# Product brief: fixed-wing VTOL survey drone

**Who needs it, and why**
- Survey and mapping crews who work where there is no runway. They need the range of a wing and a launch from a small clearing.

**What it does**
- Takes off and lands vertically, and cruises on its wing.
- Carries its own camera, which points straight down on survey lines and can look ahead.
- Carries a customer's payload of 4 kg under the belly.

**Performance**
- 2.5 hours in the air on one charge
- Top level speed of 25 m/s
- Manoeuvres and gusts to 3.5 g with full payload
- Holds its heading over the landing spot with full payload

**Size and handling**
- Span no more than 2.2 m
- No more than 12 kg without payload
- Comes apart for a car, with no unit longer than 1.5 m; wings go on and off without tools
- Battery changed in the field within five minutes
- Drive power can be cut by hand from outside, clear of turning propellers

**Payload interface (fixed by existing payloads)**
- Four M4 threads on a 60 x 40 mm rectangle, longer side across the aircraft
- Room for 180 mm of payload between this face and flat ground
- 12 V, 20 W, trigger and data through a six-pole push-pull socket, M12

**Environment**
- Dry weather, strong sun, up to 35 °C

**Volume**
- 30 aircraft a year

The designer's answer:

## What the brief asks in newtons

My mass budget is 8.4 kg without payload. The materials chosen below push the estimate to about 10.1 kg, still to be weighed, so I size for 14.1 kg at take-off: 138 N.

- **Hover:** about twice the weight in thrust leaves room for gusts and climb, so 68 N from each of four rotors.
- **3.5 g:** 484 N of lift. Each removable wing has about 73% of its side's area and carries 176 N, centred 0.34 m outboard of the seam.
- **Ground:** 180 mm of payload must stand clear.

## Lifting and cruising with different propellers

| Option | Verdict |
|---|---|
| Tilt two lift rotors forward | A 22.4 x 8 propeller at 5700 rpm has a pitch speed of 19 m/s, so it cannot pull at 25. A coarser one hovers worse, and each pivot must carry 68 N and its motor leads. |
| Tail-sitter | The payload and camera turn through 90 degrees, and it lands tall in wind. |
| **Four fixed lift rotors and one pusher** | Five motors, no tilting joints. The stopped rotors add drag. |

The pusher's 17 x 10 propeller at 7900 rpm has a pitch speed of 33 m/s.

A separate tail would need its own structure behind the rotors. I take a tailless wing instead: 2000 mm span, chord from 510 to 226 mm, leading edge swept 29.5 degrees, with two elevons and winglets. The battery sits forward to set the balance point at y -63, an estimated 6% of the mean chord ahead of the neutral point.

## Placing rotors and legs

The lift rotors stand 832 mm apart across and 1192 mm along. The rear discs then clear the trailing edge by about 36 mm.

Fixed legs hold the chord plane 281 mm above ground. That leaves 201 mm under the payload posts and 73 mm under the pusher's disc, so much shorter legs would let the pusher strike. Retracting legs would save drag but add four mechanisms, and I accept the drag.

## One boom from motor to motor

Four separate arms would each put their bending into the wing. One tube on each side lets the front and rear moments balance inside it.

The boom is a 20 x 17 carbon tube. At full thrust its bending is 68 N x (596 - 98) mm = 34 N m. At its weakest section, the 6 mm slot for the motor leads, that gives about 125 MPa. Stiffness sets the wall: bending leans the thrust against the yaw command.

Each boom hangs on eight M3 screws. With one rotor at full thrust and the other idle, one end of the pylon is pushed up with 68 x 693 / 194 = 243 N, and the other is pulled down with 243 - 68 = 175 N, or 44 N a screw. The screws clamp aluminium sleeves against tapped bars, so no plastic creeps under preload. The bars run through both boom ribs and their aluminium doublers, so the bars do not hang on glue.

## A wing that slides off

Screwed root fittings would need tools. Each wing slides onto two carbon joiners and is held by two toggle latches, each set to 110 N.

- Main joiner, 20 x 17: 176 N x 0.34 m = 60 N m at the seam, or 160 MPa, leaving out the rear joiner's help.
- Spar tube, 14 x 12, outboard of the boom: 115 N (101 N by its share of the area, and a margin) x 0.236 m = 27 N m, or 219 MPa.

Motor and servo leads part in a blind-mating plug with six 40 A contacts, one for each motor phase. It needs 6.5 mm between flanges. Two 3 mm ribs with 1 mm flanges sunk in them give 4, so a 2.5 mm packer sets the wing's half back.

## Drives against their loads

| Axis | Needs | Has |
|---|---|---|
| Front lift rotor, hover | 38 N, about 1.05 N m (estimate) | 1.4 N m rated, 1.9 peak |
| Pusher | drag at 25 m/s, to be measured | 52 N static; 1.0 N m rated, 1.4 peak |
| Elevon | 383 Pa x 0.0216 m² x 0.04 m = 0.33 N m, at a hinge coefficient of 1 | 0.35 N m rated, 1.05 peak, through equal 15 mm arms |
| Gimbal pan | at most 82 g x 28 mm = 0.023 N m with the axis level | 0.03 N m rated |
| Gimbal pitch | 42 g x 3 mm = 0.001 N m | 0.03 N m rated |

The lift and pusher propellers sit directly on their motors, each with two 686 ball bearings. The elevons turn on four pinned hinges each.

## Pieces for thirty aircraft a year

Laminated carbon skins would be lighter, but each needs a mould and hours of hand lay-up. The wing tapers like a cone, so flat sheet bends to it. The body curves both ways and has to be formed.

| Pieces | Material | Process, and what it asks |
|---|---|---|
| Body shells, hatch, rim | Polycarbonate, 0.9 mm (rim 1.0) | Thermoformed, then routed; no undercuts |
| Wing skins | Plywood, 1 mm | Laser cut, bent hot; curved one way only |
| Frames, ribs, spars, packers | Plywood, 2.5 to 6 mm | Laser cut; tabs and slots locate them |
| Elevons | Spruce | Sawn to one constant section |
| Tips, winglets, pylons, leg tees, hard points, clips and other small fittings | PA12 | Powder printed; hollows need an outlet |
| Doublers, motor plates, nut bars | 6061-T6 | Laser cut, tapped where needed |
| Motor mounts | 6061-T6 | Milled in four setups |
| Pylon sleeves | 6061-T6 | Turned |
| Gimbal plate, avionics tray | Phenolic laminate | Laser cut |
| Power board | FR4, six layers | Etched and assembled |
| Battery pads | Foam | Sawn from one profile |

Carbon tubes, motors, propellers, controllers, servos, gimbal, latches, battery and avionics are bought.

## Power and leads

A 44.4 V, 15 Ah pack feeds the board through a rotary cut-off in the plus lead. Five motors at 30 A peak make 150 A, the pack's limit. The lift motors' leads run through the wing, drop into the boom through a rubber-edged slot and come out at the mounts. The autopilot and gimbal are carried on gel mounts.

## Building and servicing

1. Slot and bond the body frame, bond it into the lower shell, then close the upper shell.
2. Fit board, computer and controllers through the hatch; they come out the same way.
3. Build each wing frame, close its skins, and hang elevon, servo and winglet.
4. Slide on the joiners and wings, and set the latches.
5. Screw each finished boom under its wing.
6. Load the battery, balance, close the hatch, check the cut-off, then fit propellers.

The pusher motor draws out astern on its plate.

## Check against the brief

| Target | Verdict |
|---|---|
| 4 kg payload | Met for hover with the present pack: 1.05 N m of 1.4 rated. The 272 N for gusts and climb isn't shown: it takes 1.05 x 68 / 38 = 1.88 N m of 1.9 peak, on an estimate. The torque has to be measured on a stand, and stronger motors fitted if it is over |
| 2.5 hours | **Missed.** Cruise takes about 350 W, so 2.5 hours needs 875 Wh before any hover. The pack holds 666 Wh; I expect 1.6 hours at best, and about one with payload. A pack of that section for 875 Wh would be 279 mm long, in a 261 mm bay. So the pack must grow taller instead, into the 50 mm or so free under the hatch. It is to be sized with hover included, then checked against that room, the 12 kg, the balance point, the 3.5 g, and the lift rotors' thrust and yaw. With payload, 2.5 hours would take at least 2.5 times the present 2.55 kg pack and bring the 10.1 kg to 13.9 or more, over the 12: would shorter flights with payload serve your crews? |
| 25 m/s | To be tested |
| 3.5 g | To be tested: the tubes' stresses above have yet to be set against their makers' strength figures; skins, plywood spars, glued sockets and the payload plate (137 N) need a load test |
| Heading in hover | To be tested, and the weakest point. Boom bending leaves about 0.9 N m of yaw with payload (estimate), so I hold climb to 1.3 g. The wind's turning moment on body and winglets must be worked out against it; if that is larger, the motor mounts must be canted. |
| Span 2.2 m | Met: 2.0 m |
| 12 kg | To be weighed. The estimate is 10.1 kg, over my own budget; a pack for 2.5 hours, at least 2.55 x 2.5 / 1.6 = 4.0 kg, makes it 11.5, and the contactor comes on top |
| Units under 1.5 m, no tools | Met: 1.28 m for a wing with its boom, blades folded inward |
| Battery in five minutes | To be timed; the hatch has four screws |
| Camera straight down and ahead | Met: it pitches 30 degrees past vertical, against about 10 of nose-up cruise, and 115 forward, past level |
| Hand cut-off | **Missed.** The knob is 166 mm outside the nearest disc, but the arm has to reach in over the wing, between front and rear discs 622 mm apart. A stop button at each wing tip, outside the discs, must therefore open a contactor in the battery's plus lead; it adds weight, and how to keep it from opening in flight has to be worked out |
| Payload interface | Met for M4 on 60 x 40, 201 mm of room and the six-pole M12 socket. Its 20 W leaves the 12 V converter no reserve: with 16 W for computer, gimbal and radio it makes 36 W of 36, so a larger one must go on the board |
| Dry weather, strong sun, 35 °C | Wood is varnished and the hatch has no gasket; the power board's temperature is to be tested. Sun stays open: polycarbonate grows about ten times as much as the plywood it is glued to, so the strain in that glue, and the printed pylons' stiffness when hot, are to be worked out before release |

One more risk: the motors may twist on their booms at about 44 Hz, not far below the unloaded rear rotors' 53 Hz. Both are estimates, to be checked in the first hover.

The model that follows has neither the stop buttons with their contactor, nor the taller battery, nor the larger 12 V converter, and I will not release the aircraft until all three are in and proven.

design.py (build123d, millimetres) builds the pieces and their assembly, and ends with product, the parts list, where each made piece names the folder of its shop programs. Its other words: bodies: what moves as one, the first standing still; joins: how the copies of a body hold; joints: a tree, each at 0 in the pose drawn; loops: pins that close a linkage; cables: drawn only; order: each copy with the way it comes from, and how far; show: about six seconds of the product at work; carries: the load of its use; yearly: how many are made in a year; spec: the ratings, loads, sizes and flows of such a product; drives: what moves each axis; tools: tool points with their payload; balances: it walks, flies, swims or balances. Part 1 of 4:

FILE: design.py
"""Fixed-wing VTOL survey drone: a tailless swept wing with four fixed lift rotors on two booms and a pusher in the tail.

x runs along the span (port is +x), y aft, z up. Heights are measured from the chord plane of the body, which lies CHORD_Z above the floor."""

import math
from functools import cache

from build123d import *


# ---------------------------------------------------------------- sizes: outer shape
SPAN, CHORD_Z, DIHEDRAL = 2000, 281, 4
ROOT_X, ROOT_NOSE, TAIL_Y = 172, -292, 218
TIP_X, TIP_NOSE, TIP_TAIL = 958, 152, 378
ROOT_ABOVE, ROOT_BELOW = 33, 19
UP, DOWN = 1, -1
FOIL = {UP: (0.55, 0.32), DOWN: (0.5, 0.3)}  # bluntness of the nose, and place of the crest along the chord
KEEL_FOIL = {UP: (0.6, 0.42), DOWN: (0.52, 0.4)}  # the same on the centre line
# Control rows of the body, six equal steps from the centre line to the root and one beyond: nose y, height above and depth below the chord plane
BODY_ROWS = [(-568, 89, 74), (-544, 86, 76), (-480, 73, 69), (-386, 56, 50), (-332, 43, 31), (-308, 35, 21), (ROOT_NOSE, ROOT_ABOVE, ROOT_BELOW), (-276, 31, 17)]
FAIRING = {UP: (-28, 33, 39), DOWN: (55, 17, 34)}  # the pusher's fairing: y at which its straight spine leaves the hull, height at the tail, half width at half height
FAIRING_FULLNESS = 5  # a broad crown, and flanks that sweep out into the wing
BODY_WALL, WING_WALL = 0.9, 1  # a wing's skin is three-ply with the face grain along the spar: it grows in the sun as its frame does
BOND, PARTING, SEAM, PLAY = 0.15, 0.08, 0.5, 0.2  # glue line under a skin, half of that between two skins, half the gap at a seam, play of a tab
NOSE_ROOM, NOSE_LAP, TAPE_T = 8, 7, 0.4  # ahead of the ribs, the seam of the leading edge is taped from inside
HATCH_CORNERS = [(20, -410, 40), (80, -345, 120), (106, -170, 600), (106, 15, 30)]  # x, y, radius
HATCH_GAP, RIM_LAP, RIM_LEDGE, RIM_WALL = 0.8, 9, 14, 1
HATCH_SCREWS = [(80, -290), (99, -20)]
TIP_RISE, WINGLET_THICK, WINGLET_TOP_THICK = 28, 18, 10
WINGLET_NOSE, WINGLET_TAIL, WINGLET_TOP_NOSE, WINGLET_TOP_TAIL, WINGLET_H, WINGLET_LEAN = 174, 384, 273, 362, 150, 10
TIP_WALL, TIP_PEGS, PEG_D = 1.1, (185, 290), 8
WINGLET_TAB, WINGLET_TAB_Y, WINGLET_SCREW_PITCH = (6, 70, 14), 248, 40
ELEVON_X, ELEVON_CHORD, ELEVON_THICK, ELEVON_EDGE, ELEVON_UP = 424, 40, 9.6, 1.6, 30
HINGE_GAP, END_GAP, HINGE_RISE = 1.5, 3.5, 1.2
HINGES, HINGE_D, HINGE_LEG = (35, 190, 345, 505), 3, 11  # along the hinge line
HORN_AT, ARM, ROD_REACH, HORN_T, HORN_SCREWS, HORN_SCREW_L = 290, 15, 75, 5, (12, 21), (16, 13)

# ---------------------------------------------------------------- sizes: booms, legs, drives
BOOM_X, BOOM_Z, ROTOR_Y, TUBE_D, LEG_BORE = 416, -10, 596, 20, 18
BOOM_BORE = 17  # the booms are stiff, because their bending leans the thrust against the rotors' yaw
LEGS_Y, FOOT_D, FOOT_H, SOLE = (-238, 335), 32, 18, 4
GLUED_BORE, DOWEL_D, DOWEL_L, DOWEL_FIT, KEY_REACH, BOOM_SLOT = 20.2, 3, 8, 3.05, 2, (36, 6)  # dowels and key screws reach through the boom's wall
EDGING_WEB, EDGING_LIP, EDGING_T = 1.2, 1.2, 0.7  # lines the boom's slot
TEE_D, TEE_L, TEE_DROP, TEE_SOCKET_D, TEE_GUSSET, LEG_TOP = 27, 54, 50, 26, (8, 24), 13  # gusset: thickness and drop
PYLON_L, PYLON_W, PYLON_DROP, PYLON_WALL = 230, 36, 13, 1.4
PYLON_ROWS, PYLON_PITCH, ROW_EDGE, BOSS_D, PYLON_SINK, PILOT_D, PILOT_TOP = (88, 106), 27, 7, 7.6, 3.2, 5, 13  # screws, bosses and pilots
SLEEVE_D, SLEEVE_FLANGE, SLEEVE_FLANGE_T, SLEEVE_BREAK, SLEEVE_CLEAR, PILOT_SLOT = 5, 7, 1, 0.1, 6, 2
MOUNT_W, MOUNT_NOSE, MOUNT_TAIL, MOUNT_TOP, MOUNT_DROP, MOUNT_ROUND = 32, 25, 37, 18, 14, 12
MOUNT_FLANGE, EAR_PITCH, EAR_R, FLANGE_T, PLATE_T = 54, 44, 5, 4, 4
MOUNT_POCKET, POCKET_Y, POCKET_FLOOR, POCKET_R, TUBE_STOP, LEAD_HOLE = (26, 38), 0, -7, 7, 8, 13
PINCH_Y, PINCH_Z, PINCH_SEAT, SLIT, KEY_Y = 31.5, 13, 9, 2, 22
MOTOR_CIRCLE, PROP_PITCH, PROP_THREAD = 25, 12, 6  # motor base: 4 x M3 on 25; propeller seat: 2 x M3 at 12
LIFT_MOTOR = dict(bell=60, stator=52, stack=15, height=24, seat=26)
PUSH_MOTOR = dict(bell=42, stator=35, stack=30, height=51, seat=67)
PUSH_PLATE, PUSH_PLATE_PITCH = (62, 24), (53, 12)  # passes through the open tail
MOTOR_FOOT, SHAFT, BEARING_D, BEARING_W = 4, 6, 13, 5  # ball bearing 686
HUB_L, HUB_W, HUB_H, HUB_NOTCH, BLADE_PIN_X, BLADE_ROOT = 62, 18, 16, (7, 4), 22, 7
# Blade rows: radius, chord, pitch angle, thickness, middle of the chord ahead of the radius
LIFT_BLADE = [(28, 13, 0, 4.8, 0), (36, 17, 10, 5.4, 0), (48, 36, 20, 5.5, -2), (64, 55, 23, 5, -5), (90, 57, 20, 4.6, -5), (125, 52, 16, 4, -4), (165, 45, 13, 3.4, -3),
              (205, 37, 10, 2.8, -2), (240, 30, 8, 2.3, -2), (268, 23, 7, 1.8, -3), (279, 15, 6, 1.4, -6), (285, 5, 6, 0.8, -11)]
PUSH_BLADE = [(9, 15, 20, 8, 0), (25, 19, 34, 7, 0), (50, 25, 34, 5.5, 0), (80, 29, 26, 4.5, 0), (115, 29, 19, 3.6, 0), (150, 26, 15, 2.8, 0), (180, 21, 13, 2.1, -1),
              (203, 14, 11, 1.5, -2), (216, 6, 10, 0.8, -4)]
PUSH_Z, PUSH_HUB_D, PUSH_HUB_H, PUSH_ANGLE = 8, 26, 12, 7
# x side, y side, angle of the blades as drawn, sense of rotation seen from above
ROTORS = {"front port": (1, -1, 25, 1), "front starboard": (-1, -1, -27, -1), "rear port": (1, 1, -47, -1), "rear starboard": (-1, 1, 38, 1)}

# ---------------------------------------------------------------- sizes: fittings on the skin
MAST_Y, MAST_D, MAST_L, MAST_RAKE = -42, 10, 92, 20  # raked aft from the hatch's normal; foot and receiver lie parallel to the hatch
MAST_FLANGE_D, MAST_FLANGE_T, MAST_SCREW_PITCH, MAST_SOCKET_D, MAST_SOCKET_H, MAST_MOUTH_D = 32, 4, (22, 14), 16, 24, 12.6
MAST_FLOOR, MAST_SPIGOT, MAST_BORE, MAST_SCREW_L, HATCH_CROWN = 3, (12, 8), 7, 13, 160  # the spigot's diameter and length
MAST_WASHER, OUTLET_WASHER, SKIN_WASHER_T, MAST_WASHER_DEPTH = (70, 32), (30, 17), 2, 9.5  # outside, and the boss
BUSH_L, BUSH_GRIP, LEAD_BUSH = 10, 0.4, (11.8, 7)
SEAT_D, SEAT_T, NECK_D, NECK_L, NECK_FLARE = 30, 2, 19, 26, 120  # flare: radius of the neck's curve
SEAT_SOCKET, SEAT_BORE = 19, 5
GNSS_D, GNSS_RIM, GNSS_H, GNSS_AHEAD = 70, 7, 12, 12  # the receiver's middle lies ahead of the mast
SWITCH_AT, SWITCH_D, KNOB_D, KNOB_H, SWITCH_PAD_D, SWITCH_PAD_T, SWITCH_NUT = (-138, -218), 20, 36, 24, 30, 2.5, (24, 4)
SWITCH_CASE, SWITCH_COVER, SWITCH_CORNER, SWITCH_WASHER, SWITCH_POCKET = (42, 58, 25), (20, 54, 7), 6, (47.5, 65), (2, 4)  # the pocket's wall and depth
SWITCH_LEADS_Z, SWITCH_OUTLET_Y = -24, -18  # its leads leave by the rear end and the inboard side
SPINDLE_D, SPINDLE_FLAT, SPINDLE_TOP, FUSE_HOLDER = 8, 3, 17, (16, 12, 10)
LATCHES_Y, LATCH_X, LATCH_PITCH, LATCH_T, BAIL_WIRE, BAIL_L, BAIL_PIVOT = (-175, 145), 169, 10, 0.8, 2, 18, (-4, 0, 3.6)
LATCH_SCREW_X, CATCH_SCREW_X, NUT_PLATE = -12, 7, (18, 9, 3)
# The bail is a U-bolt, which pulls through two springs of 26 N/mm: 110 N as drawn, and 200 N solid. Its lock nuts set it 1.5 longer or shorter.
SPRING_WIRE, SPRING_D, SPRING_L, SPRING_FREE, BAIL_ADJUST = 0.9, 4.3, 8.5, 10.6, 1.5
KNEE_DEPTHS, KNEE_WALL, KNEE_POCKET, KNEE_TAB, KNEE_TAB_Z = (14, 8.5), 1.8, 2, (8, 3), -4  # tie the latches to the root ribs
GIMBAL_Y, GIMBAL_D, GIMBAL_BOTTOM, PAN_D, PAN_H, CAMERA_AT, CAMERA_W = -385, 42, -77, 23, 18, (0, 28, -58), 26
INLETS, INLET = [(x, -478) for x in (-16, 0, 16)], (8, 36)  # cooling slots in the chin
AERIAL_AT, PITOT_Z, PITOT_D, PITOT_Y, PITOT_L = (-140, 70), -12, 4, -446, 116
SENSOR, STATIC_AT, STATIC_D, STATIC_L = (22, 20, 28), (58, -452), 3, 9  # airspeed sensor, and a static port in each cheek

# ---------------------------------------------------------------- sizes: structure under the skin
PLY, SPAR_T, LAMINATE, TAB = 3, 4, 1.5, 20
JOINERS = {"main": (-70, 18, 22, 20, 17), "rear": (30, 14, 14, 12, 10)}  # y, z, socket outside, joiner outside and bore
JOINER_PLAY, JOINER_SHORT = {"main": 0.1, "rear": 0.2}, {"main": 0, "rear": 20}  # a wing finds the main joiner first, and the rear one has the play
JOINER_TIP, TIP_SPIGOT, TIP_TAPER, JOINER_STOP, STOP_LAP = 10, 8, 3, (30, 9), 4
LONGERON_X, LONGERON_ENDS, LONGERON_TOP, CROSSING_Z = 51.5, (-440, 192), 33, -15
BULKHEADS_Y, FIREWALL_Y, FIREWALL_T, FIREWALL_TAB, PUSH_LEADS_Z = (-349.5, -85.5, 41.5), 174.5, 6, 12, -9
# Plates between the longerons: front and rear y, top z, places of the tabs
SHELVES = {"nose": (-432, -351, -33, (-410, -372)), "battery": (-348, -87, -50, (-320, -225, -130)), "payload": (-84, 0, -47, (-68, -34)),
           "deck": (-84, 40, LONGERON_TOP, (-35, 5))}
SIDE_SHELF_X, SIDE_SHELF_FRONT, SIDE_SHELF_Z, SIDE_TABS = 119, -306, -9, (-270, -120)
BOOM_RIBS_X, SERVO_RIB_X, SPAR_ENDS_Y, SPAR_NOTCH, FORK_NOTCH = (396.5, 435.5), 625, (-9, 240), 9, 5
BAY_RIBS_X, FORK_RIB_X, PANEL_RIBS_X, ROOT_WEB_Y = (248, 322), 530, (775, 865), -121
RIBLET_AHEAD, RIBLET_BOND = 65, 0.05  # its reach ahead of the hinge line, and its least glue line
WEB_TAB, SPAR_TAB, ROOT_TAB = 3, 8, 12  # heights of the tabs at hinge web, spar and root web
SPAR_TUBE, SPAR_TUBE_START, DOUBLER_T, DOUBLER_ENDS = (14, 12, 230), -9, 1.5, (-112, 112)
NUT_BAR_W, NUT_BAR_T, NUT_BAR_Z, NUT_BAR_SINK = 7, 4, 15, 1.5
TENON, TENON_Z, CHEEK_T = (12, 5), 25.5, 2  # a hard point's tenons into the boom ribs, and the cheeks that carry them
WING_CABLE_Y, CABLE_WINDOW, ROOT_DOUBLER_FOOT = -37, (27, 9, 21), -2  # window: length, height, z
WING_PLUG_AT, WING_PLUG, PLUG_FLANGE, PLUG_PITCH = (-18, 8), (55.6, 10.6), (69.3, 12.6, 1), 63.5  # D-sub 13W6, shell size C
PLUG_SHROUD, PLUG_NOSE, PLUG_BACK, PLUG_GAP = 6, 6.2, 10, 6.5  # its shells ahead of their flanges, its body behind, and flange to flange when mated
PACKER_T = PLUG_GAP - 2 * (PLY - PLUG_FLANGE[2])
SERVO_CASE, SERVO_END, SERVO_LUGS = (34, 30, 10), 4, [(-20, -25), (-20, 11)]
SERVO_BAY, SERVO_BAY_AT, SERVO_BORDER, SERVO_FRAME_T = (50, 48), (-19, -7), 11, 6
# The battery sets the balance point at y -63, 6% of the mean chord ahead of the neutral point; the payload hangs under it.
BATTERY, BATTERY_Y, STRAPS_Y, STRAP_W, STRAP_T = (90, 212, 66), -230, (-290, -165), 20, 1.2
BATTERY_HANDLE, BATTERY_STOP, BATTERY_STOP_TAB, BATTERY_PLAY = 18, 24, 14, 4
BATTERY_PAD, PAD_LEAD_IN = (80, 6), 13  # width and free thickness of the foam at each end, which takes packs 2 longer or shorter; height of its ramp
BATTERY_PLUG_AT, BATTERY_PLUG = (-142, 26), (26, 14)  # QS8
ESC, ESC_EARS, ESC_Y, ESCS_X, PUSH_ESC_AT = (22, 52, 14), 60, -130, (64.5, 87.5), (-4, -104)
# Board and computer are screwed down inboard, under the hatch, and lie in clips outboard; they slide out through the longeron into the battery's bay.
BOARD, BOARD_AT, BOARD_HOLES, BOARD_SPACER, BOARD_CLIP_PITCH = (60, 104, 1.6), (-86, -248), [(26, -48), (26, 48)], 5, 60
BOARD_PLUGS = {"battery plus": (15, 8), "battery minus": (15, 26), "starboard inner": (13, 43.5), "starboard outer": (-4, 43.5), "pusher": (-21, 43.5),
               "port inner": (9, -43.5), "port outer": (-9, -43.5), "autopilot": (25.5, -24), "servos": (17.8, -23), "radio": (17.5, -33),
               "payload": (9.5, -23), "computer": (9.5, -33), "pre-charge": (-12, -19)}
PIN_PITCH, PIN_HOLE = 2.54, 1.45  # the battery's press-fit terminals: M5, 180 A, with 4 x 4 pins
XT60_PITCH, XT60_REACH, XT60_PLUG = 7.2, 15, 13  # the plug stands so far out of its socket
COMPUTER, COMPUTER_AT, COMPUTER_HOLES = (56, 76, 16), (83, -264), [(-24, -34), (-24, 34)]
CLIP_W, CLIP_BACK, CLIP_LIP, CLIP_LEDGE, CLIP_PEG = 6, 3.5, 1.8, 4, (3, 4)
SERVICE_WINDOW = (-309, -187, SIDE_SHELF_Z - 0.05, 24)
RADIO, RADIO_AT = (44, 26, 12), (-18, -70)
ISOLATOR_D, ISOLATOR_WAIST, ISOLATOR_H, ISOLATOR_EDGE = 8, 6, 8, 5
GIMBAL_PITCH, GIMBAL_MOUNTS_Y, GIMBAL_SCREW_PITCH, GIMBAL_PLATE_T, GIMBAL_SWAY = (80, 66), -392, 24, 2, 5
TRAY_Y, TRAY_PITCH, AUTOPILOT, AUTOPILOT_Y, RECEIVER, RECEIVER_AT = -16, (66, 64), (44, 46, 15), -8, (26, 16, 8), (24, -70)
PAYLOAD_Y, PAYLOAD_PITCH, POST_L, POST_FLATS, POST_LOCK_W = -56, (60, 40), 30, 7, 13  # the posts end 5 below the lowest point of the belly
OUTLET_AT, OUTLET_D, OUTLET_FLANGE, OUTLET_FLATS, OUTLET_THREAD, OUTLET_L = (-120, -50), 12, 15, 10.5, 9, 17  # the payload's socket, in the belly's flank, clear of the payload
M3_CLEAR, M4_CLEAR, TAPPING_CLEAR, TAPPING_PILOT, LEAD_IN, WASHER_T = 3.4, 4.5, 2.4, 1.8, 0.5, 0.8

BASE = (Align.CENTER, Align.CENTER, Align.MIN)
TOP = (Align.CENTER, Align.CENTER, Align.MAX)
SLOPE = math.tan(math.radians(DIHEDRAL))
BAY_X = LONGERON_X - PLY / 2


# ---------------------------------------------------------------- the outer surface
def mix(a, b, f):
    return a + (b - a) * f


def bulge(s, blunt, crest):
    """One side of a wing section at chord fraction s: 0 at both edges and 1 at the crest."""
    return (s / crest) ** blunt * ((1 - s) / (1 - crest)) ** (blunt * (1 - crest) / crest)


def hull(x, s, side):
    """y of the body's skin at span x and chord fraction s, and its distance from the chord plane without the fairing."""
    row, t = divmod(abs(x) * 6 / ROOT_X, 1)
    near = [BODY_ROWS[min(abs(int(row) + k), len(BODY_ROWS) - 1)] for k in (-1, 0, 1, 2)]
    weights = ((1 - t) ** 3, 3 * t ** 3 - 6 * t * t + 4, -3 * t ** 3 + 3 * t * t + 3 * t + 1, t ** 3)  # cubic B-spline
    nose, above, below = (sum(w * r[k] for w, r in zip(weights, near)) / 6 for k in range(3))
    inboard = math.cos(math.pi / 2 * min(abs(x) / ROOT_X, 1)) ** 2
    return mix(nose, TAIL_Y, s), (above if side == UP else below) * bulge(s, *(mix(a, b, inboard) for a, b in zip(FOIL[side], KEEL_FOIL[side])))


NOSE_Y = hull(0, 0, UP)[0]


def keel(y, side):
    """That distance on the centre line."""
    return hull(0, min((y - NOSE_Y) / (TAIL_Y - NOSE_Y), 1), side)[1]


def body(x, s, side):
    """y and z of the body's skin. The fairing fills the hull up to a spine that runs straight on to the tail."""
    (y, high), (start, tail, half) = hull(x, s, side), FAIRING[side]
    if y > start:
        spine = mix(keel(start, side), tail, (y - start) / (TAIL_Y - start))
        high += (spine - keel(y, side)) / (1 + abs(x / half) ** FAIRING_FULLNESS)
    return y, side * (high + (BODY_WALL + BOND) * s)


def wing(x, s, side):
    """The same for the port wing."""
    f = (x - ROOT_X) / (TIP_X - ROOT_X)
    nose, tail = mix(ROOT_NOSE, TIP_NOSE, f), mix(TAIL_Y, TIP_TAIL, f)
    high = (ROOT_ABOVE if side == UP else ROOT_BELOW) * (tail - nose) / (TAIL_Y - ROOT_NOSE)
    return mix(nose, tail, s), (x - ROOT_X) * SLOPE + side * (high * bulge(s, *FOIL[side]) + (WING_WALL + PARTING + 0.02) * s)


def inset(form, x, s, side, depth):
    """y and z of the surface that lies depth under the skin, in the plane of x."""
    u, near, step = x, min(max(s, 0.0002), 0.998), 0.0001
    for _ in range(3):
        ys, zs = ((b - a) / (2 * step) for a, b in zip(form(u, near - step, side), form(u, near + step, side)))
        yx, zx = ((b - a) / (2 * step) for a, b in zip(form(u - step, near, side), form(u + step, near, side)))
        normal = (yx * zs - zx * ys, -zs, ys)
        nx, ny, nz = (side * depth * n / math.hypot(*normal) for n in normal)
        y, z = form(u, s, side)
        u = x + nx
    return y - ny, z - nz


def level(form, x, y, side, depth=0.0):
    """The height of that surface over a point of the plan."""
    nose, tail = form(x, 0, side)[0], form(x, 1, side)[0]
    s, found = 0, nose + depth
    for _ in range(6):
        s = min(max(s + (y - found) / (tail - nose), 0), 1)
        found, z = inset(form, x, s, side, depth)
    return z


CHORD_STEPS = [(1 - math.cos(math.pi * k / 30)) / 2 for k in range(31)]
BODY_STATIONS = [(ROOT_X - SEAM) * k / 16 for k in range(-16, 17)]
WING_STATIONS = [mix(ROOT_X + SEAM, TIP_X - SEAM, k / 3) for k in range(4)]
LAID = Pos(ROOT_X, 0, 0) * Rot(0, -DIHEDRAL, 0)  # the port wing's chord plane, on which its skins are drawn


def moved(place, point):
    return (place * Pos(point)).position


def chord_line(form, x, side, depth, at=Location()):
    """One side of the section at x, from the leading to the trailing edge."""
    points = [inset(form, x, s, side, depth) for s in CHORD_STEPS]
    points[0], points[-1] = (points[0][0], form(x, 0, side)[1]), (form(x, 1, side)[0], points[-1][1])
    return Edge.make_spline([moved(at, (x, *p)) for p in points], parameters=list(range(len(points))))


def closed(a, b):
    return Wire([a, Edge.make_line(a @ 1, b @ 1), b, Edge.make_line(b @ 0, a @ 0)])


@cache
def skin(form, stations, side, outer, inner, at_chord_plane=False):
    """One half of a shell between two depths, lofted across the span."""
    at = LAID.inverse() if at_chord_plane else Location()
    half = Solid.make_loft([closed(*(chord_line(form, x, side, d, at) for d in (outer, inner))) for x in stations])
    kept = half.split(Plane.XY.offset(side * PARTING), Keep.TOP if side == UP else Keep.BOTTOM)
    return max(kept, key=lambda solid: solid.volume) if isinstance(kept, list) else kept


def nose_line(form, x, depth, reach):
    """The section at x round the nose, so far along either skin."""
    lower, upper = (chord_line(form, x, side, depth) for side in (DOWN, UP))
    below, above = ([line.position_at(reach * k / 5, PositionMode.LENGTH) for k in range(1, 6)] for line in (lower, upper))
    points = [*below[::-1], max(lower @ 0, upper @ 0, key=lambda p: p.Y), *above]
    return Edge.make_spline(points, parameters=list(range(len(points))))


def wing_layer(side, depth, reach):
    """What lies between a surface of the wing and the height reach, where the boom crosses."""
    sections = []
    for x in (BOOM_X - PYLON_W, BOOM_X + PYLON_W):
        line = chord_line(wing, x, side, depth)
        sections.append(closed(line, Edge.make_line(*((x, p.Y, reach) for p in (line @ 0, line @ 1)))))
    return Solid.make_loft(sections, ruled=True)


def relief(form, place, side, depth, wide, long):
    """How far that surface stands out of a plane, over a footprint."""
    back, heights = place.inverse(), []
    for u in (-0.5, 0, 0.5):
        for v in (-0.5, 0, 0.5):
            p = moved(place, (u * wide, v * long, -depth))
            heights.append(moved(back, (p.X, p.Y, level(form, p.X, p.Y, side, depth))).Z)
    return heights


def seat(form, x, y, side, wide=0, long=0, along=None):
    """The plane on which a flat foot rests on the skin; z points outward."""
    z = level(form, x, y, side)
    across = Vector(along or (1, 0, level(form, x + 0.5, y, side) - level(form, x - 0.5, y, side))).normalized()
    aft = Vector(0, 1, level(form, x, y + 0.5, side) - level(form, x, y - 0.5, side))
    place = Location(Plane((x, y, z), x_dir=across, z_dir=across.cross(aft) * side))
    return place * Pos(0, 0, max(relief(form, place, side, 0, wide, long)) + 0.02)


def beneath(form, place, side, depth, wide, long):
    """The plane on which a flat foot rests inside the skin, in line with place; z points inward."""
    return place * Pos(0, 0, min(relief(form, place, side, depth, wide, long)) - 0.03) * Rot(180, 0, 0)


def opposite(place, flip="x"):
    """The place of the starboard copy of a piece that is symmetric in its own flip axis, or mirrored in it."""
    p = Plane(place)
    origin, x, z = (Vector(-v.X, v.Y, v.Z) for v in (p.origin, p.x_dir, p.z_dir))
    return Location(Plane(origin, x_dir=-x if flip == "x" else x, z_dir=-z if flip == "z" else z))


def both(*places, flip="x"):
    return [*places, *(opposite(p, flip) for p in places)]


def grid(place, across, along):
    return [place * Pos(u * across / 2, v * along / 2, 0) for u in (-1, 1) for v in (-1, 1)]


def mirrored(port):
    with BuildPart() as piece:
        add(port.mirror(Plane.YZ))
    return piece.part


# ---------------------------------------------------------------- places, with heights from the chord plane
FLIP, ALONG_X, ALONG_Y = Rot(180, 0, 0), Rot(0, 90, 0), Rot(-90, 0, 0)
EDGE_SWEEP = math.atan2(TIP_TAIL - TAIL_Y, TIP_X - ROOT_X)


def hinge_point(x):
    y, _ = wing(x, 1, UP)
    return Vector(x, y - ELEVON_CHORD / math.cos(EDGE_SWEEP), (x - ROOT_X) * SLOPE + HINGE_RISE)


HINGE_WAY = (hinge_point(TIP_X) - hinge_point(ELEVON_X)).normalized()
HINGE_AFT = Vector(-math.sin(EDGE_SWEEP), math.cos(EDGE_SWEEP), 0)
HINGE_L = (hinge_point(TIP_X) - hinge_point(ELEVON_X)).length
HINGE_LINE = Location(Plane(hinge_point(ELEVON_X), x_dir=HINGE_WAY, z_dir=HINGE_WAY.cross(HINGE_AFT)))
RAISED = Rot(ELEVON_UP, 0, 0)
ELEVON = HINGE_LINE * RAISED
ELEVON_SHOULDER = HINGE_GAP + 2
ELEVON_TAPER = math.atan2((ELEVON_THICK - ELEVON_EDGE) / 2, ELEVON_CHORD - ELEVON_SHOULDER)


def elevon_half(y):
    return ELEVON_EDGE / 2 + (ELEVON_CHORD - y) * math.tan(ELEVON_TAPER)


HORN_HOLES = [Pos(0, y, elevon_half(y)) * Rot(-math.degrees(ELEVON_TAPER), 0, 0) for y in HORN_SCREWS]
HORN = ELEVON * Pos(HORN_AT, 0, 0)
COVER = tuple(s + 2 * SERVO_BORDER for s in SERVO_BAY)
servo_spot = moved(HINGE_LINE, (HORN_AT + SERVO_BAY_AT[0], SERVO_BAY_AT[1] - ROD_REACH, 0))
BAY_SEAT = seat(wing, servo_spot.X, servo_spot.Y, DOWN, *COVER, along=HINGE_WAY)
bay_middle = moved(HINGE_LINE.inverse(), BAY_SEAT.position)
BAY_SEAT *= Pos(HORN_AT + SERVO_BAY_AT[0] - bay_middle.X, 0, 0)  # brings the arm into the plane of the horn
BAY_SCREWS = grid(Location(), *(s + SERVO_BORDER for s in SERVO_BAY))
SERVO = BAY_SEAT * FLIP * Pos(-SERVO_BAY_AT[0], -SERVO_BAY_AT[1], SERVO_CASE[2] / 2)
SERVO_ARM = Location(Plane(SERVO.position, x_dir=HINGE_WAY, z_dir=Plane(ELEVON).z_dir))
BALL_L = 5
ARM_BALL, HORN_BALL = (p * Pos(HORN_T / 2 + BALL_L / 2, 0, -ARM) for p in (SERVO_ARM, HORN))
PUSHROD = Location(Plane(ARM_BALL.position, x_dir=HINGE_WAY, z_dir=HORN_BALL.position - ARM_BALL.position))
PUSHROD_L = (HORN_BALL.position - ARM_BALL.position).length

TIP_BEND = SPAN / 2 - WINGLET_THICK / 2 - TIP_X
TIP = Pos(TIP_X, 0, (TIP_X - ROOT_X) * SLOPE)
WINGLET = TIP * Pos(TIP_BEND, 0, TIP_RISE)
WINGLET_SCREWS = [Pos(6.6, WINGLET_TAB_Y + k * WINGLET_SCREW_PITCH / 2, WINGLET_TAB[2] / 2) * ALONG_X for k in (-1, 1)]
WING_CABLE_HOLE = (BOOM_X, WING_CABLE_Y, 28)

HATCH_SEATS = both(*(seat(body, x, y, UP, 4, 4) for x, y in HATCH_SCREWS))
RIM_DEPTHS = (BODY_WALL + 0.1, BODY_WALL + 0.1 + RIM_WALL)
MAST_SEAT = seat(body, 0, MAST_Y, UP)
RAKED = Rot(-MAST_RAKE, 0, 0)
MAST_FOOT = Pos(0, 0, MAST_FLANGE_T) * RAKED  # the mast's axis, from the top of its flange
MAST = MAST_SEAT * MAST_FOOT * Pos(0, 0, MAST_FLOOR)
MAST_HOLES = grid(Location(), *MAST_SCREW_PITCH)  # four screws keep the compass pointing ahead
RECEIVER_SEAT = MAST * Pos(0, 0, MAST_L - SEAT_SOCKET + NECK_L) * RAKED.inverse()
GNSS = RECEIVER_SEAT * Pos(0, -GNSS_AHEAD, 0)
SWITCH = seat(body, *SWITCH_AT, UP, SWITCH_PAD_D, SWITCH_PAD_D)
AERIAL = seat(body, *AERIAL_AT, DOWN, 8, 8)
STATIC_PORTS = both(seat(body, *STATIC_AT, DOWN, 7, 7))


def latch_places(y):
    """Latch on the body, bail, and catch on the wing, so that the bail's end pulls on the hook."""
    latch = seat(body, LATCH_X + LATCH_SCREW_X, y, UP, 24, 6) * Pos(-LATCH_SCREW_X, 0, 0)
    pivot, sideways = moved(latch, BAIL_PIVOT), Plane(latch).y_dir
    spot = moved(latch, (BAIL_L + CATCH_SCREW_X + BAIL_PIVOT[0], 0, 0))
    for _ in range(4):
        normal = Plane(rest := seat(wing, spot.X, spot.Y, UP, 14, 16)).z_dir
        catch = Location(Plane(rest.position, x_dir=sideways.cross(normal), z_dir=normal)) * Pos(-CATCH_SCREW_X, 0, 0)
        reach = moved(catch, (BAIL_WIRE / 2 + 0.01, 0, BAIL_PIVOT[2])) - pivot
        spot += reach.normalized() * (BAIL_L - reach.length) - sideways * reach.dot(sideways)
    way = reach - sideways * reach.dot(sideways)
    return latch, Location(Plane(pivot, x_dir=way, z_dir=way.cross(sideways))), catch


LATCHES, BAILS, CATCHES = zip(*map(latch_places, LATCHES_Y))
LATCH_FEET = [p * Pos(LATCH_SCREW_X, 0, 0) for p in LATCHES]
CATCH_FEET = [p * Pos(CATCH_SCREW_X, 0, 0) * Rot(0, 0, 90) for p in CATCHES]
LATCH_HOLES, CATCH_HOLES = ([p * Pos(k * LATCH_PITCH / 2, 0, 0) for p in feet for k in (-1, 1)] for feet in (LATCH_FEET, CATCH_FEET))
NUT_PLATES = [beneath(form, p, UP, wall, *NUT_PLATE[:2]) * Pos(0, 0, NUT_PLATE[2] / 2) for form, wall, feet in ((body, BODY_WALL, LATCH_FEET), (wing, WING_WALL, CATCH_FEET)) for p in feet]
KNEES = [Location(Plane(moved(p, (0, 0, NUT_PLATE[2] / 2)), x_dir=(1, 0, 0), z_dir=(0, -down.Y, -down.Z))) for p in NUT_PLATES for down in [Plane(p).z_dir]]
BARS_Y = [end * y for end in (-1, 1) for y in PYLON_ROWS]
PYLON_HOLES = [(k * PYLON_PITCH / 2, y) for y in BARS_Y for k in (-1, 1)]
PILOT_Y, LAND_START = sum(PYLON_ROWS) / 2, PYLON_ROWS[0] - ROW_EDGE
POSTS = grid(Pos(0, PAYLOAD_Y, SHELVES["payload"][2] - PLY - POST_L), *PAYLOAD_PITCH)
OUTLET = seat(body, *OUTLET_AT, DOWN, OUTLET_FLANGE, OUTLET_FLANGE)
PITOT = Pos(0, PITOT_Y, PITOT_Z)

# Holes through the skins: a place on the outside, with z outward, and the diameter
UPPER_SHELL_HOLES = [(SWITCH, SWITCH_D + 0.5), *((p, M3_CLEAR) for p in both(*LATCH_HOLES))]
LOWER_SHELL_HOLES = [(AERIAL, 6.5), (OUTLET, OUTLET_D + 0.5), (Pos(0, NOSE_Y + 4, PITOT_Z) * Rot(90, 0, 0), PITOT_D + 0.2), *((p, STATIC_D + 0.2) for p in STATIC_PORTS)]
LOWER_SHELL_WINDOWS = [(0, GIMBAL_Y, GIMBAL_D + 2 * GIMBAL_SWAY), *((p.position.X, p.position.Y, 10) for p in POSTS)]
HATCH_HOLES = [(MAST_SEAT, MAST_SPIGOT[0] + 0.5), *((MAST_SEAT * p, 2.6) for p in MAST_HOLES), *((p, M3_CLEAR) for p in HATCH_SEATS)]
RIM_HOLES = [(p * Pos(0, 0, -RIM_DEPTHS[0]), M3_CLEAR) for p in HATCH_SEATS]
UPPER_SKIN_HOLES = [(LAID.inverse() * p, M3_CLEAR) for p in CATCH_HOLES]
LOWER_SKIN_HOLES = [(LAID.inverse() * p, d) for p, d in [
    *((BAY_SEAT * p, 2.6) for p in BAY_SCREWS),
    *((Pos(BOOM_X + x, y, level(wing, BOOM_X + x, y, DOWN)) * FLIP, d + 0.9)
      for holes, d in ((PYLON_HOLES, BOSS_D), ([(0, -PILOT_Y), (0, PILOT_Y)], PILOT_D)) for x, y in holes),
    (seat(wing, *WING_CABLE_HOLE[:2], DOWN), WING_CABLE_HOLE[2])]]


# ---------------------------------------------------------------- shells, skins and hatch
def hatch_outline(grow=0.0):
    corners = HATCH_CORNERS + [(-x, y, r) for x, y, r in reversed(HATCH_CORNERS)]
    with BuildSketch() as outline:
        Polygon(*(c[:2] for c in corners), align=None)
        for x, y, radius in corners:
            fillet(outline.vertices().sort_by_distance((x, y, 0))[0], radius)
        if grow:
            offset(amount=grow)
    return outline.sketch


def belly_windows():
    with BuildSketch() as windows:
        for x, y, d in LOWER_SHELL_WINDOWS:
            with Locations((x, y)):
                Circle(d / 2)
        with Locations(*INLETS):
            SlotOverall(INLET[1], INLET[0], rotation=90)
    return windows.sketch


def drills(holes):
    return [Solid.make_cylinder(d / 2, 12, Plane(place * Pos(0, 0, -7))) for place, d in holes]


def body_skin(side, outer=0, inner=BODY_WALL):
    return skin(body, tuple(BODY_STATIONS), side, outer, inner)


@cache
def make_upper_shell():
    with BuildPart() as shell:
        add(body_skin(UP))
        extrude(hatch_outline(HATCH_GAP), amount=100, dir=(0, 0, 1), mode=Mode.SUBTRACT)
        add(drills(UPPER_SHELL_HOLES), mode=Mode.SUBTRACT)
    return shell.part


@cache
def make_lower_shell():
    with BuildPart() as shell:
        add(body_skin(DOWN))
        extrude(belly_windows(), amount=100, dir=(0, 0, -1), mode=Mode.SUBTRACT)
        add(drills(LOWER_SHELL_HOLES), mode=Mode.SUBTRACT)
    return shell.part


@cache
def make_hatch():
    with BuildPart() as hatch:
        add(body_skin(UP))
        extrude(hatch_outline(), amount=100, dir=(0, 0, 1), mode=Mode.INTERSECT)
        add(drills(HATCH_HOLES), mode=Mode.SUBTRACT)
    return hatch.part


@cache
def make_hatch_rim():  # the ledge that the hatch lies on
    with BuildPart() as rim:
        add(body_skin(UP, *RIM_DEPTHS))
        extrude(hatch_outline(RIM_LAP) - hatch_outline(-RIM_LEDGE), amount=100, dir=(0, 0, 1), mode=Mode.INTERSECT)
        add(drills(RIM_HOLES), mode=Mode.SUBTRACT)
    return rim.part


def laid_flat(point):
    return tuple(moved(LAID.inverse(), point))[:2]


def elevon_notch():
    """The cut-out for the elevon in the plan of the skins: from the trailing edge forward, and along the hinge past the tip."""
    corner = hinge_point(ELEVON_X) - Vector(0, HINGE_GAP / math.cos(EDGE_SWEEP), 0)
    return [laid_flat(p) for p in (corner + Vector(0, 2 * ELEVON_CHORD, 0), corner, corner + HINGE_WAY * (HINGE_L + 10))]


def servo_window():
    way = Plane(LAID.inverse() * BAY_SEAT).x_dir
    with BuildSketch() as window:
        with Locations(laid_flat(BAY_SEAT.position)):
            RectangleRounded(*SERVO_BAY, 5, rotation=math.degrees(math.atan2(way.Y, way.X)))
    return window.sketch


def wing_skin(side, holes):
    notch = elevon_notch()
    with BuildPart() as sheet:
        add(skin(wing, tuple(WING_STATIONS), side, 0, WING_WALL, True))
        with BuildSketch(Plane.XY.offset(-30)):
            Polygon(*notch, (notch[2][0], notch[2][1] + 2 * ELEVON_CHORD), align=None)
            if side == DOWN:
                add(servo_window())
        extrude(amount=60, dir=(0, 0, 1), mode=Mode.SUBTRACT)
        add(drills(holes), mode=Mode.SUBTRACT)
    return sheet.part


@cache
def make_port_upper_skin():
    return wing_skin(UP, UPPER_SKIN_HOLES)


@cache
def make_port_lower_skin():
    return wing_skin(DOWN, LOWER_SKIN_HOLES)


def make_starboard_upper_skin():
    return mirrored(make_port_upper_skin())


def make_starboard_lower_skin():
    return mirrored(make_port_lower_skin())


def nose_tape(form, stations, wall):
    """Glass tape, laid wet along the nose of the lower skin; the upper skin closes on it"""
    with BuildPart() as tape:
        add(Solid.make_loft([closed(*(nose_line(form, x, wall + BOND + depth, NOSE_LAP) for depth in (0, TAPE_T))) for x in stations]))
    return tape.part


@cache
def make_body_nose_tape():
    return nose_tape(body, BODY_STATIONS[1:-1], BODY_WALL)


@cache
def make_port_nose_tape():
    return nose_tape(wing, WING_STATIONS, WING_WALL)


def make_starboard_nose_tape():
    return mirrored(make_port_nose_tape())


# ---------------------------------------------------------------- wing tips, winglets and elevons
def foil(put, nose, tail, above, below, wall=0.0):
    """A closed wing section, or the room inside it; put(y, height) gives its points in space."""
    first, last = (0.03, 0.84) if wall else (0, 1)
    sides = []
    for side, high in ((UP, above), (DOWN, below)):
        steps = [mix(first, last, s) for s in CHORD_STEPS[::2]]
        points = [put(mix(nose, tail, s), side * (high * bulge(s, *FOIL[side]) + 0.5 * s + 0.35 * s ** 2 - wall)) for s in steps]
        sides.append(Edge.make_spline(points, parameters=list(range(len(points)))))
    return closed(*sides) if wall else Wire([*sides, Edge.make_line(sides[0] @ 1, sides[1] @ 1)])


def tip_section(degrees, wall=0.0):
    """The tip turns up through a quarter of an ellipse, from the wing's section to the winglet's."""
    f, turn, size = degrees / 90, math.radians(degrees), (TIP_TAIL - TIP_NOSE) / (TAIL_Y - ROOT_NOSE)
    return foil(lambda y, h: ((TIP_BEND - h) * math.sin(turn), y, TIP_RISE - (TIP_RISE - h) * math.cos(turn)),
                mix(TIP_NOSE, WINGLET_NOSE, f), mix(TIP_TAIL, WINGLET_TAIL, f), *(mix(h * size, WINGLET_THICK / 2 - 0.2, f) for h in (ROOT_ABOVE, ROOT_BELOW)), wall)


@cache
def make_port_tip():
    with BuildPart() as tip:
        add(Solid.make_loft([tip_section(a) for a in range(0, 91, 15)]))
        add(Solid.make_loft([tip_section(a, TIP_WALL) for a in range(5, 86, 16)]), mode=Mode.SUBTRACT)
        with BuildSketch(Plane.YZ.offset(-1)):
            with Locations((sum(TIP_PEGS) / 2, 3)):
                SlotOverall(70, 10)  # lets the powder out
        extrude(amount=6, mode=Mode.SUBTRACT)
        with BuildSketch(Plane.YZ):
            with Locations(*((y, 2) for y in TIP_PEGS)):
                Circle(PEG_D / 2 - 0.1)
        extrude(amount=-6)
        with Locations((TIP_BEND, WINGLET_TAB_Y, TIP_RISE)):
            Box(*WINGLET_TAB, align=BASE)
        with Locations(*(Pos(TIP_BEND, 0, TIP_RISE) * p for p in WINGLET_SCREWS)):
            Cylinder(TAPPING_PILOT / 2, 12, align=TOP, mode=Mode.SUBTRACT)
    return tip.part


def winglet_section(z, wall=0.0):
    f = z / WINGLET_H
    half = mix(WINGLET_THICK, WINGLET_TOP_THICK, f) / 2 - 0.2
    return foil(lambda y, h: (-WINGLET_LEAN * f - h, y, z), mix(WINGLET_NOSE, WINGLET_TOP_NOSE, f), mix(WINGLET_TAIL, WINGLET_TOP_TAIL, f), half, half, wall)


@cache
def make_port_winglet():
    wide, long, high = WINGLET_TAB
    with BuildPart() as room:
        add(Solid.make_loft([winglet_section(z, TIP_WALL) for z in (-1, WINGLET_H - 2)], ruled=True))
        with Locations((0, WINGLET_TAB_Y, -2)):
            Box(2 * WINGLET_THICK, long + 5, high + 4, align=BASE, mode=Mode.SUBTRACT)  # stays solid round the tab
    with BuildPart() as winglet:
        add(Solid.make_loft([winglet_section(z) for z in (0, WINGLET_H)], ruled=True))
        add(room.part, mode=Mode.SUBTRACT)
        with Locations((0, WINGLET_TAB_Y, 0)):
            Box(wide + PLAY, long + 2 * PLAY, high + 0.5, align=BASE, mode=Mode.SUBTRACT)
        with Locations(*WINGLET_SCREWS):
            Cylinder(2.4, 6, align=BASE, mode=Mode.SUBTRACT)
            Cylinder(TAPPING_CLEAR / 2, 5, align=TOP, mode=Mode.SUBTRACT)
    return winglet.part


def make_starboard_tip():
    return mirrored(make_port_tip())


def make_starboard_winglet():
    return mirrored(make_port_winglet())


ELEVON_SECTION = [(y, side * z) for side in (1, -1) for y, z in
                  [(HINGE_GAP, 3), (ELEVON_SHOULDER, ELEVON_THICK / 2), (ELEVON_CHORD, ELEVON_EDGE / 2)][::side]]
ELEVON_ENDS = (END_GAP, HINGE_L - END_GAP)


@cache
def make_port_elevon():
    skew = ELEVON_CHORD * math.tan(EDGE_SWEEP)
    with BuildPart() as elevon:
        with BuildSketch(Plane.YZ):
            Polygon(*ELEVON_SECTION, align=None)
        extrude(amount=HINGE_L + skew, dir=(1, 0, 0))
        with BuildSketch():
            Polygon(*((x + f * skew, f * ELEVON_CHORD) for x, f in zip(ELEVON_ENDS + ELEVON_ENDS[::-1], (0, 0, 1, 1))), align=None)
        extrude(amount=ELEVON_THICK, both=True, mode=Mode.INTERSECT)  # the ends lie in the line of flight
        with Locations(*(Pos(x, 0, 0) * ALONG_Y for x in HINGES)):
            Cylinder(HINGE_D / 2, HINGE_LEG + 1, align=BASE, mode=Mode.SUBTRACT)
        with Locations(*(Pos(HORN_AT, 0, 0) * p for p in HORN_HOLES)):
            Cylinder(TAPPING_CLEAR / 2, 3 * ELEVON_THICK, mode=Mode.SUBTRACT)
    return elevon.part


def make_starboard_elevon():
    return mirrored(make_port_elevon())


@cache
def make_horn():
    front, back = 7, 27
    with BuildPart() as horn:
        with BuildSketch(Plane.YZ.offset(-HORN_T / 2)):
            Polygon((front, -elevon_half(front)), (-2.4, 3.2 - ARM), (1, -3.87 - ARM), (back, -11), (back, -elevon_half(back)), align=None)
            with Locations((0, -ARM)):
                Circle(4)
                Circle(1.1, mode=Mode.SUBTRACT)
        extrude(amount=HORN_T, dir=(1, 0, 0))
        with BuildSketch(Plane.YZ.offset(-6)):  # foot
            Polygon(*((y, -elevon_half(y) - t) for y, t in ((front, 0), (front, 1.5), (back, 1.5), (back, 0))), align=None)
        extrude(amount=12, dir=(1, 0, 0))
        for place, long in zip(HORN_HOLES, HORN_SCREW_L):
            with Locations(place):
                Cylinder(TAPPING_PILOT / 2, long + 1.5, align=TOP, mode=Mode.SUBTRACT)
    return horn.part

# ---------------------------------------------------------------- frames, ribs and spars, cut from sheet
def profile(form, origin, way, start, end, thick=PLY, bond=BOND):
    """The outline of an upright plate that fills the shell along a line of the plan; its x runs from origin along way."""
    depth = (BODY_WALL if form is body else WING_WALL) + bond
    (ox, oy), (dx, dy) = origin, way
    steps = [mix(start, end, mix(k / 30, s, 0.6)) for k, s in enumerate(CHORD_STEPS)]
    lines = [[(u, side * min(side * level(form, ox + u * dx + t * dy, oy + u * dy - t * dx, side, depth) for t in (-thick / 2, thick / 2))) for u in steps] for side in (UP, DOWN)]
    return Face(closed(*(Edge.make_spline([Vector(p) for p in line]) for line in lines)))


def upright(origin, way):
    return Location(Plane(origin, x_dir=way, z_dir=Vector(way).cross(Vector(0, 0, 1))))


def rib_place(x):
    return upright((x, 0), (0, 1))


def plate(sketch, thick=PLY):
    with BuildPart() as piece:
        extrude(Pos(0, 0, -thick / 2) * sketch, amount=thick, dir=(0, 0, 1))
    return piece.part


def opening(left, right, low, high, radius=0):
    """A window or slot, as a sketch to take out of the one at hand, or to add to it."""
    middle, size = Pos((left + right) / 2, (low + high) / 2), (abs(right - left), abs(high - low))
    with BuildSketch(mode=Mode.PRIVATE) as window:
        RectangleRounded(*size, radius) if radius else Rectangle(*size)
    return middle * window.sketch


def socket_holes():
    with BuildSketch(mode=Mode.PRIVATE) as holes:
        for y, z, d, *_ in JOINERS.values():
            with Locations((y, z)):
                Circle(d / 2 + 0.05)
    return holes.sketch


def rib_outline(form, x, end=None):
    nose = max(form(x + t, 0, UP)[0] for t in (-PLY / 2, PLY / 2))
    return profile(form, (x, 0), (0, 1), nose + NOSE_ROOM, end or form(x, 0.96, UP)[0])


def lightening(outline, spans, web=7):
    """Windows that leave a web above and below."""
    windows = []
    for a, b in spans:
        cuts = [outline.intersect(Edge.make_line((u, -200), (u, 200))).edges()[0].bounding_box() for u in (a, b)]
        low, high = max(c.min.Y for c in cuts) + web, min(c.max.Y for c in cuts) - web
        windows.append(opening(a, b, low, high, min(8, (high - low) / 2 - 0.5)))
    return windows


def mortise(y, z, wide, high):
    return opening(y - wide / 2, y + wide / 2, z - (high + PLAY) / 2, z + (high + PLAY) / 2)


def midway(x, y):
    """Half way between the wing's skins."""
    return (level(wing, x, y, UP) + level(wing, x, y, DOWN)) / 2


def root_web_mortise(x):
    return mortise(ROOT_WEB_Y, midway(x, ROOT_WEB_Y), PLY + PLAY, ROOT_TAB)


def knee_mortise(knee):
    _, y, z = moved(knee, (0, 0, KNEE_TAB_Z))
    return Pos(y, z) * Rot(0, 0, math.degrees(math.asin(Plane(knee).y_dir.Z))) * mortise(0, 0, KNEE_TAB[0] + PLAY, KNEE_TAB[1])


def flange_window():
    return mortise(*WING_PLUG_AT, PLUG_FLANGE[0] + 0.8, PLUG_FLANGE[1] + 0.6)


def root_rib(form, x, knees, windows, *cuts):
    outline = rib_outline(form, x)
    with BuildSketch() as rib:
        add(outline)
        add([socket_holes(), flange_window(), *map(knee_mortise, knees), *lightening(outline, windows), *cuts], mode=Mode.SUBTRACT)
    return plate(rib.sketch)


@cache
def make_body_rib():
    return root_rib(body, ROOT_X - PLY / 2, KNEES[:2], [(-250, -195), (-155, -98), (55, 105)])


@cache
def make_root_rib():
    return root_rib(wing, ROOT_X + PLY / 2, KNEES[2:], [(-250, -195), (-158, -132), (55, 105)], root_web_mortise(ROOT_X + PLY / 2))


PLUG_HOLES = [Pos(k * PLUG_PITCH / 2, 0, 0) for k in (-1, 1)]


def socket_ring():
    front, back = BULKHEADS_Y[1] + PLY / 2 + PLAY, BULKHEADS_Y[2] - PLY / 2 - PLAY
    with BuildSketch(mode=Mode.PRIVATE) as ring:
        add(profile(wing, (ROOT_X, 0), (0, 1), front, back, DOUBLER_T))
        add([opening(front - 1, back + 1, -100, ROOT_DOUBLER_FOOT), socket_holes()], mode=Mode.SUBTRACT)
    return ring.sketch


@cache
def make_root_doubler():
    """Rings both sockets on either side of the wing's seam, where their holes leave little of a rib, and carries the plug."""
    with BuildSketch() as sheet:
        add(socket_ring())
        add(mortise(*WING_PLUG_AT, WING_PLUG[0] + 0.6, WING_PLUG[1] + 0.4), mode=Mode.SUBTRACT)
        with Locations(*(Pos(WING_PLUG_AT) * p for p in PLUG_HOLES)):
            Circle(2.5 / 2, mode=Mode.SUBTRACT)  # M2.5
    return plate(sheet.sketch, DOUBLER_T)


@cache
def make_root_packer():
    """Sets the wing's doubler back, so that the plug is fully mated, and not bottomed, when the ribs meet."""
    with BuildSketch() as sheet:
        add(socket_ring())
        add(flange_window(), mode=Mode.SUBTRACT)
    return plate(sheet.sketch, PACKER_T)


@cache
def make_root_web():  # sets the root rib's distance, and carries the bay ribs
    start, end = ROOT_X + PLY, BOOM_RIBS_X[0] - PLY / 2
    outline, stations = profile(wing, (0, ROOT_WEB_Y), (1, 0), start, end), (start, *BAY_RIBS_X, end)
    with BuildSketch() as web:
        add(outline)
        with Locations(*((x + out * PLY / 2 - out * PLAY, midway(x + out * PLY / 2, ROOT_WEB_Y)) for x, out in ((start, -1), (end, 1)))):
            Rectangle(PLY, ROOT_TAB)
        add([*(opening(x - (PLY + PLAY) / 2, x + (PLY + PLAY) / 2, midway(x, ROOT_WEB_Y), 100) for x in BAY_RIBS_X),
             *lightening(outline, [(a + 9, b - 9) for a, b in zip(stations, stations[1:])], 6)], mode=Mode.SUBTRACT)
    return plate(web.sketch)


SPAR_START = Vector(BOOM_RIBS_X[0] + PLY / 2, SPAR_ENDS_Y[0])
SPAR_WAY = (Vector(TIP_X - PLY, SPAR_ENDS_Y[1]) - SPAR_START).normalized()
SPAR_SLOT = (SPAR_T + PLY * SPAR_WAY.Y) / SPAR_WAY.X + PLAY
RIB_SLOT = (PLY + SPAR_T * SPAR_WAY.Y) / SPAR_WAY.X + PLAY
WEB_START = hinge_point(ELEVON_X) - HINGE_AFT * (HINGE_GAP + SPAR_T / 2)
WEB_WAY = Vector(math.cos(EDGE_SWEEP), math.sin(EDGE_SWEEP))
SPAR_RIBS_X = (FORK_RIB_X, SERVO_RIB_X, *PANEL_RIBS_X)
RIBLET_X, TIP_RIB_X = ELEVON_X - PLY / 2 - SEAM, TIP_X - PLY / 2


DOUBLERS_X = [x + side * (PLY + DOUBLER_T) / 2 for x, side in zip(BOOM_RIBS_X, (-1, 1))]
SOCKET_END = DOUBLERS_X[1] + DOUBLER_T / 2


def spar_middle(u):
    """Half way between the skins, so far along the spar."""
    x, y, _ = SPAR_START + SPAR_WAY * u
    return Vector(u, midway(x, y))


TUBE_WAY = (spar_middle(SPAR_TUBE_START + SPAR_TUBE[2]) - spar_middle(SPAR_TUBE_START)).normalized()
TUBE_IN_SPAR = Pos(spar_middle(SPAR_TUBE_START)) * Rot(0, 0, math.degrees(math.asin(TUBE_WAY.Y)))


def spar_crossing(x):
    """How far along the spar, at which y, and at which height the slots of a rib and the spar meet."""
    u = (x - SPAR_START.X) / SPAR_WAY.X
    y = SPAR_START.Y + u * SPAR_WAY.Y
    return u, y, level(wing, x, y, UP) - (FORK_NOTCH if x == FORK_RIB_X else SPAR_NOTCH)


def before_web(x):
    return hinge_point(x - PLY / 2).Y - (HINGE_GAP + SPAR_T) / math.cos(EDGE_SWEEP) - 0.05


def tube_crossing(x, thick):
    """y, z, width and height of the hole for the slanting spar tube."""
    u, y, _ = spar_crossing(x)
    z = TUBE_IN_SPAR.position.Y + (u - SPAR_TUBE_START) * TUBE_WAY.Y / TUBE_WAY.X
    return y, z, (SPAR_TUBE[0] + thick * SPAR_WAY.Y) / SPAR_WAY.X + PLAY, SPAR_TUBE[0] + 0.1 * thick


def tube_holes(x, thick, cable_ease=None):
    """For both sockets, the spar tube and the nut bars, and the window for the motor leads."""
    y, z, wide, high = tube_crossing(x, thick)
    with BuildSketch(mode=Mode.PRIVATE) as holes:
        add([socket_holes(), *(mortise(row, NUT_BAR_Z + NUT_BAR_T / 2, NUT_BAR_W + PLAY, NUT_BAR_T) for row in BARS_Y)])
        with Locations((y, z)):
            SlotOverall(wide, high)
        if cable_ease is not None:
            with Locations((WING_CABLE_Y, CABLE_WINDOW[2])):
                RectangleRounded(*(s + 2 * cable_ease for s in CABLE_WINDOW[:2]), 3 + cable_ease)
    return holes.sketch


def spar_slot(x):
    _, y, z = spar_crossing(x)
    return opening(y - SPAR_SLOT / 2, y + SPAR_SLOT / 2, z - 50, z)


def wing_rib(x, windows, *cuts):
    """A rib ahead of the elevon ends in a tab, which enters the hinge web."""
    end = before_web(x) if x > ELEVON_X else None
    outline = rib_outline(wing, x, end)
    with BuildSketch() as rib:
        add(outline)
        if end:
            with Locations((end, hinge_point(x).Z)):
                Rectangle(2 * SPAR_T, WEB_TAB)
        add([*lightening(outline, windows, 5), *cuts], mode=Mode.SUBTRACT)
    return plate(rib.sketch)


def bay_rib(x, nose_window):
    lap = opening(ROOT_WEB_Y - (PLY + PLAY) / 2, ROOT_WEB_Y + (PLY + PLAY) / 2, -100, midway(x, ROOT_WEB_Y))
    return wing_rib(x, [nose_window, (-53, 17), (44, 100), (106, 150)], socket_holes(), lap)


@cache
def make_inner_bay_rib():
    return bay_rib(BAY_RIBS_X[0], (-195, -130))


@cache
def make_outer_bay_rib():
    return bay_rib(BAY_RIBS_X[1], (-170, -130))


def tenon_mortises():
    return [mortise(end * PILOT_Y, TENON_Z, TENON[0] + PLAY, TENON[1]) for end in (-1, 1)]


@cache
def make_inner_boom_rib():
    return wing_rib(BOOM_RIBS_X[0], [(124, 165)], tube_holes(BOOM_RIBS_X[0], PLY, 0), *tenon_mortises(), root_web_mortise(BOOM_RIBS_X[0]))


@cache
def make_outer_boom_rib():
    return wing_rib(BOOM_RIBS_X[1], [(124, 165)], tube_holes(BOOM_RIBS_X[1], PLY), *tenon_mortises())


def doubler(x, windows, cable_ease=None):
    """Ties sockets, spar tube and nut bars together, where their holes leave little of a boom rib."""
    outline = profile(wing, (x, 0), (0, 1), *DOUBLER_ENDS, DOUBLER_T)
    with BuildSketch() as sheet:
        add(outline)
        add([tube_holes(x, DOUBLER_T, cable_ease), *lightening(outline, windows, 8)], mode=Mode.SUBTRACT)
    return plate(sheet.sketch, DOUBLER_T)


@cache
def make_inner_doubler():  # its window is the wider one, so that the leads touch only wood
    return doubler(DOUBLERS_X[0], [(44, 76)], 1)


@cache
def make_outer_doubler():
    return doubler(DOUBLERS_X[1], [(-50, -12), (44, 76)])


@cache
def make_fork_rib():  # straddles the spar where that forks round its tube
    y, z, wide, high = tube_crossing(FORK_RIB_X, PLY)
    return wing_rib(FORK_RIB_X, [(-55, 33), (68, 124), (130, 185)], spar_slot(FORK_RIB_X), opening(y - wide / 2, y + wide / 2, z - 50, z + high / 2, high / 2))


@cache
def make_servo_rib():
    return wing_rib(SERVO_RIB_X, [(0, 75), (110, 190)], spar_slot(SERVO_RIB_X))


@cache
def make_inner_panel_rib():
    return wing_rib(PANEL_RIBS_X[0], [(78, 149), (170, 245)], spar_slot(PANEL_RIBS_X[0]))


@cache
def make_outer_panel_rib():
    return wing_rib(PANEL_RIBS_X[1], [(126, 189), (210, 268)], spar_slot(PANEL_RIBS_X[1]))


@cache
def make_tip_rib():
    u, y, _ = spar_crossing(TIP_RIB_X)
    with BuildSketch() as pegs:
        with Locations(*((at, TIP.position.Z + 2) for at in TIP_PEGS)):
            Circle(PEG_D / 2)
    return wing_rib(TIP_RIB_X, [(198, 226), (252, 278)], pegs.sketch, mortise(y, spar_middle(u).Y, SPAR_SLOT, SPAR_TAB))


@cache
def make_riblet():  # closes the wing beside the elevon; it is cut close to the skins, which slope across its square edges
    y = WEB_START.Y + (RIBLET_X - WEB_START.X) * math.tan(EDGE_SWEEP)
    with BuildSketch() as rib:
        add(profile(wing, (RIBLET_X, 0), (0, 1), hinge_point(RIBLET_X).Y - RIBLET_AHEAD, wing(RIBLET_X, 0.96, UP)[0], bond=RIBLET_BOND))
        add(mortise(y, WEB_START.Z, (SPAR_T + PLY * WEB_WAY.Y) / WEB_WAY.X + PLAY, WEB_TAB), mode=Mode.SUBTRACT)
    return plate(rib.sketch)


@cache
def make_joiner_stop():  # closes the end of a main wing socket
    with BuildSketch() as strip:
        RectangleRounded(*JOINER_STOP, 3)
    return plate(strip.sketch)


@cache
def make_spar():
    """Forks round the carbon tube, which takes its bending on into both boom ribs."""
    start, end = ((x - SPAR_START.X) / SPAR_WAY.X + way * RIB_SLOT / 4 for x, way in ((SOCKET_END, 1), (TIP_X - PLY, -1)))
    d, _, long = SPAR_TUBE
    with BuildSketch() as spar:
        add(profile(wing, tuple(SPAR_START)[:2], tuple(SPAR_WAY)[:2], start, end, SPAR_T))
        with Locations((end, spar_middle(spar_crossing(TIP_RIB_X)[0]).Y)):
            Rectangle(2 * PLY + 1, SPAR_TAB)
        add([*(opening(u - RIB_SLOT / 2, u + RIB_SLOT / 2, z, z + 30) for u, _, z in map(spar_crossing, SPAR_RIBS_X)),
             TUBE_IN_SPAR * opening(0, long + 0.5, -d / 2 - 0.05, d / 2 + 0.05)], mode=Mode.SUBTRACT)
        with Locations(*map(spar_middle, (300, 360, 462, 560))):
            SlotOverall(40, 11, rotation=DIHEDRAL, mode=Mode.SUBTRACT)
    return plate(spar.sketch, SPAR_T)
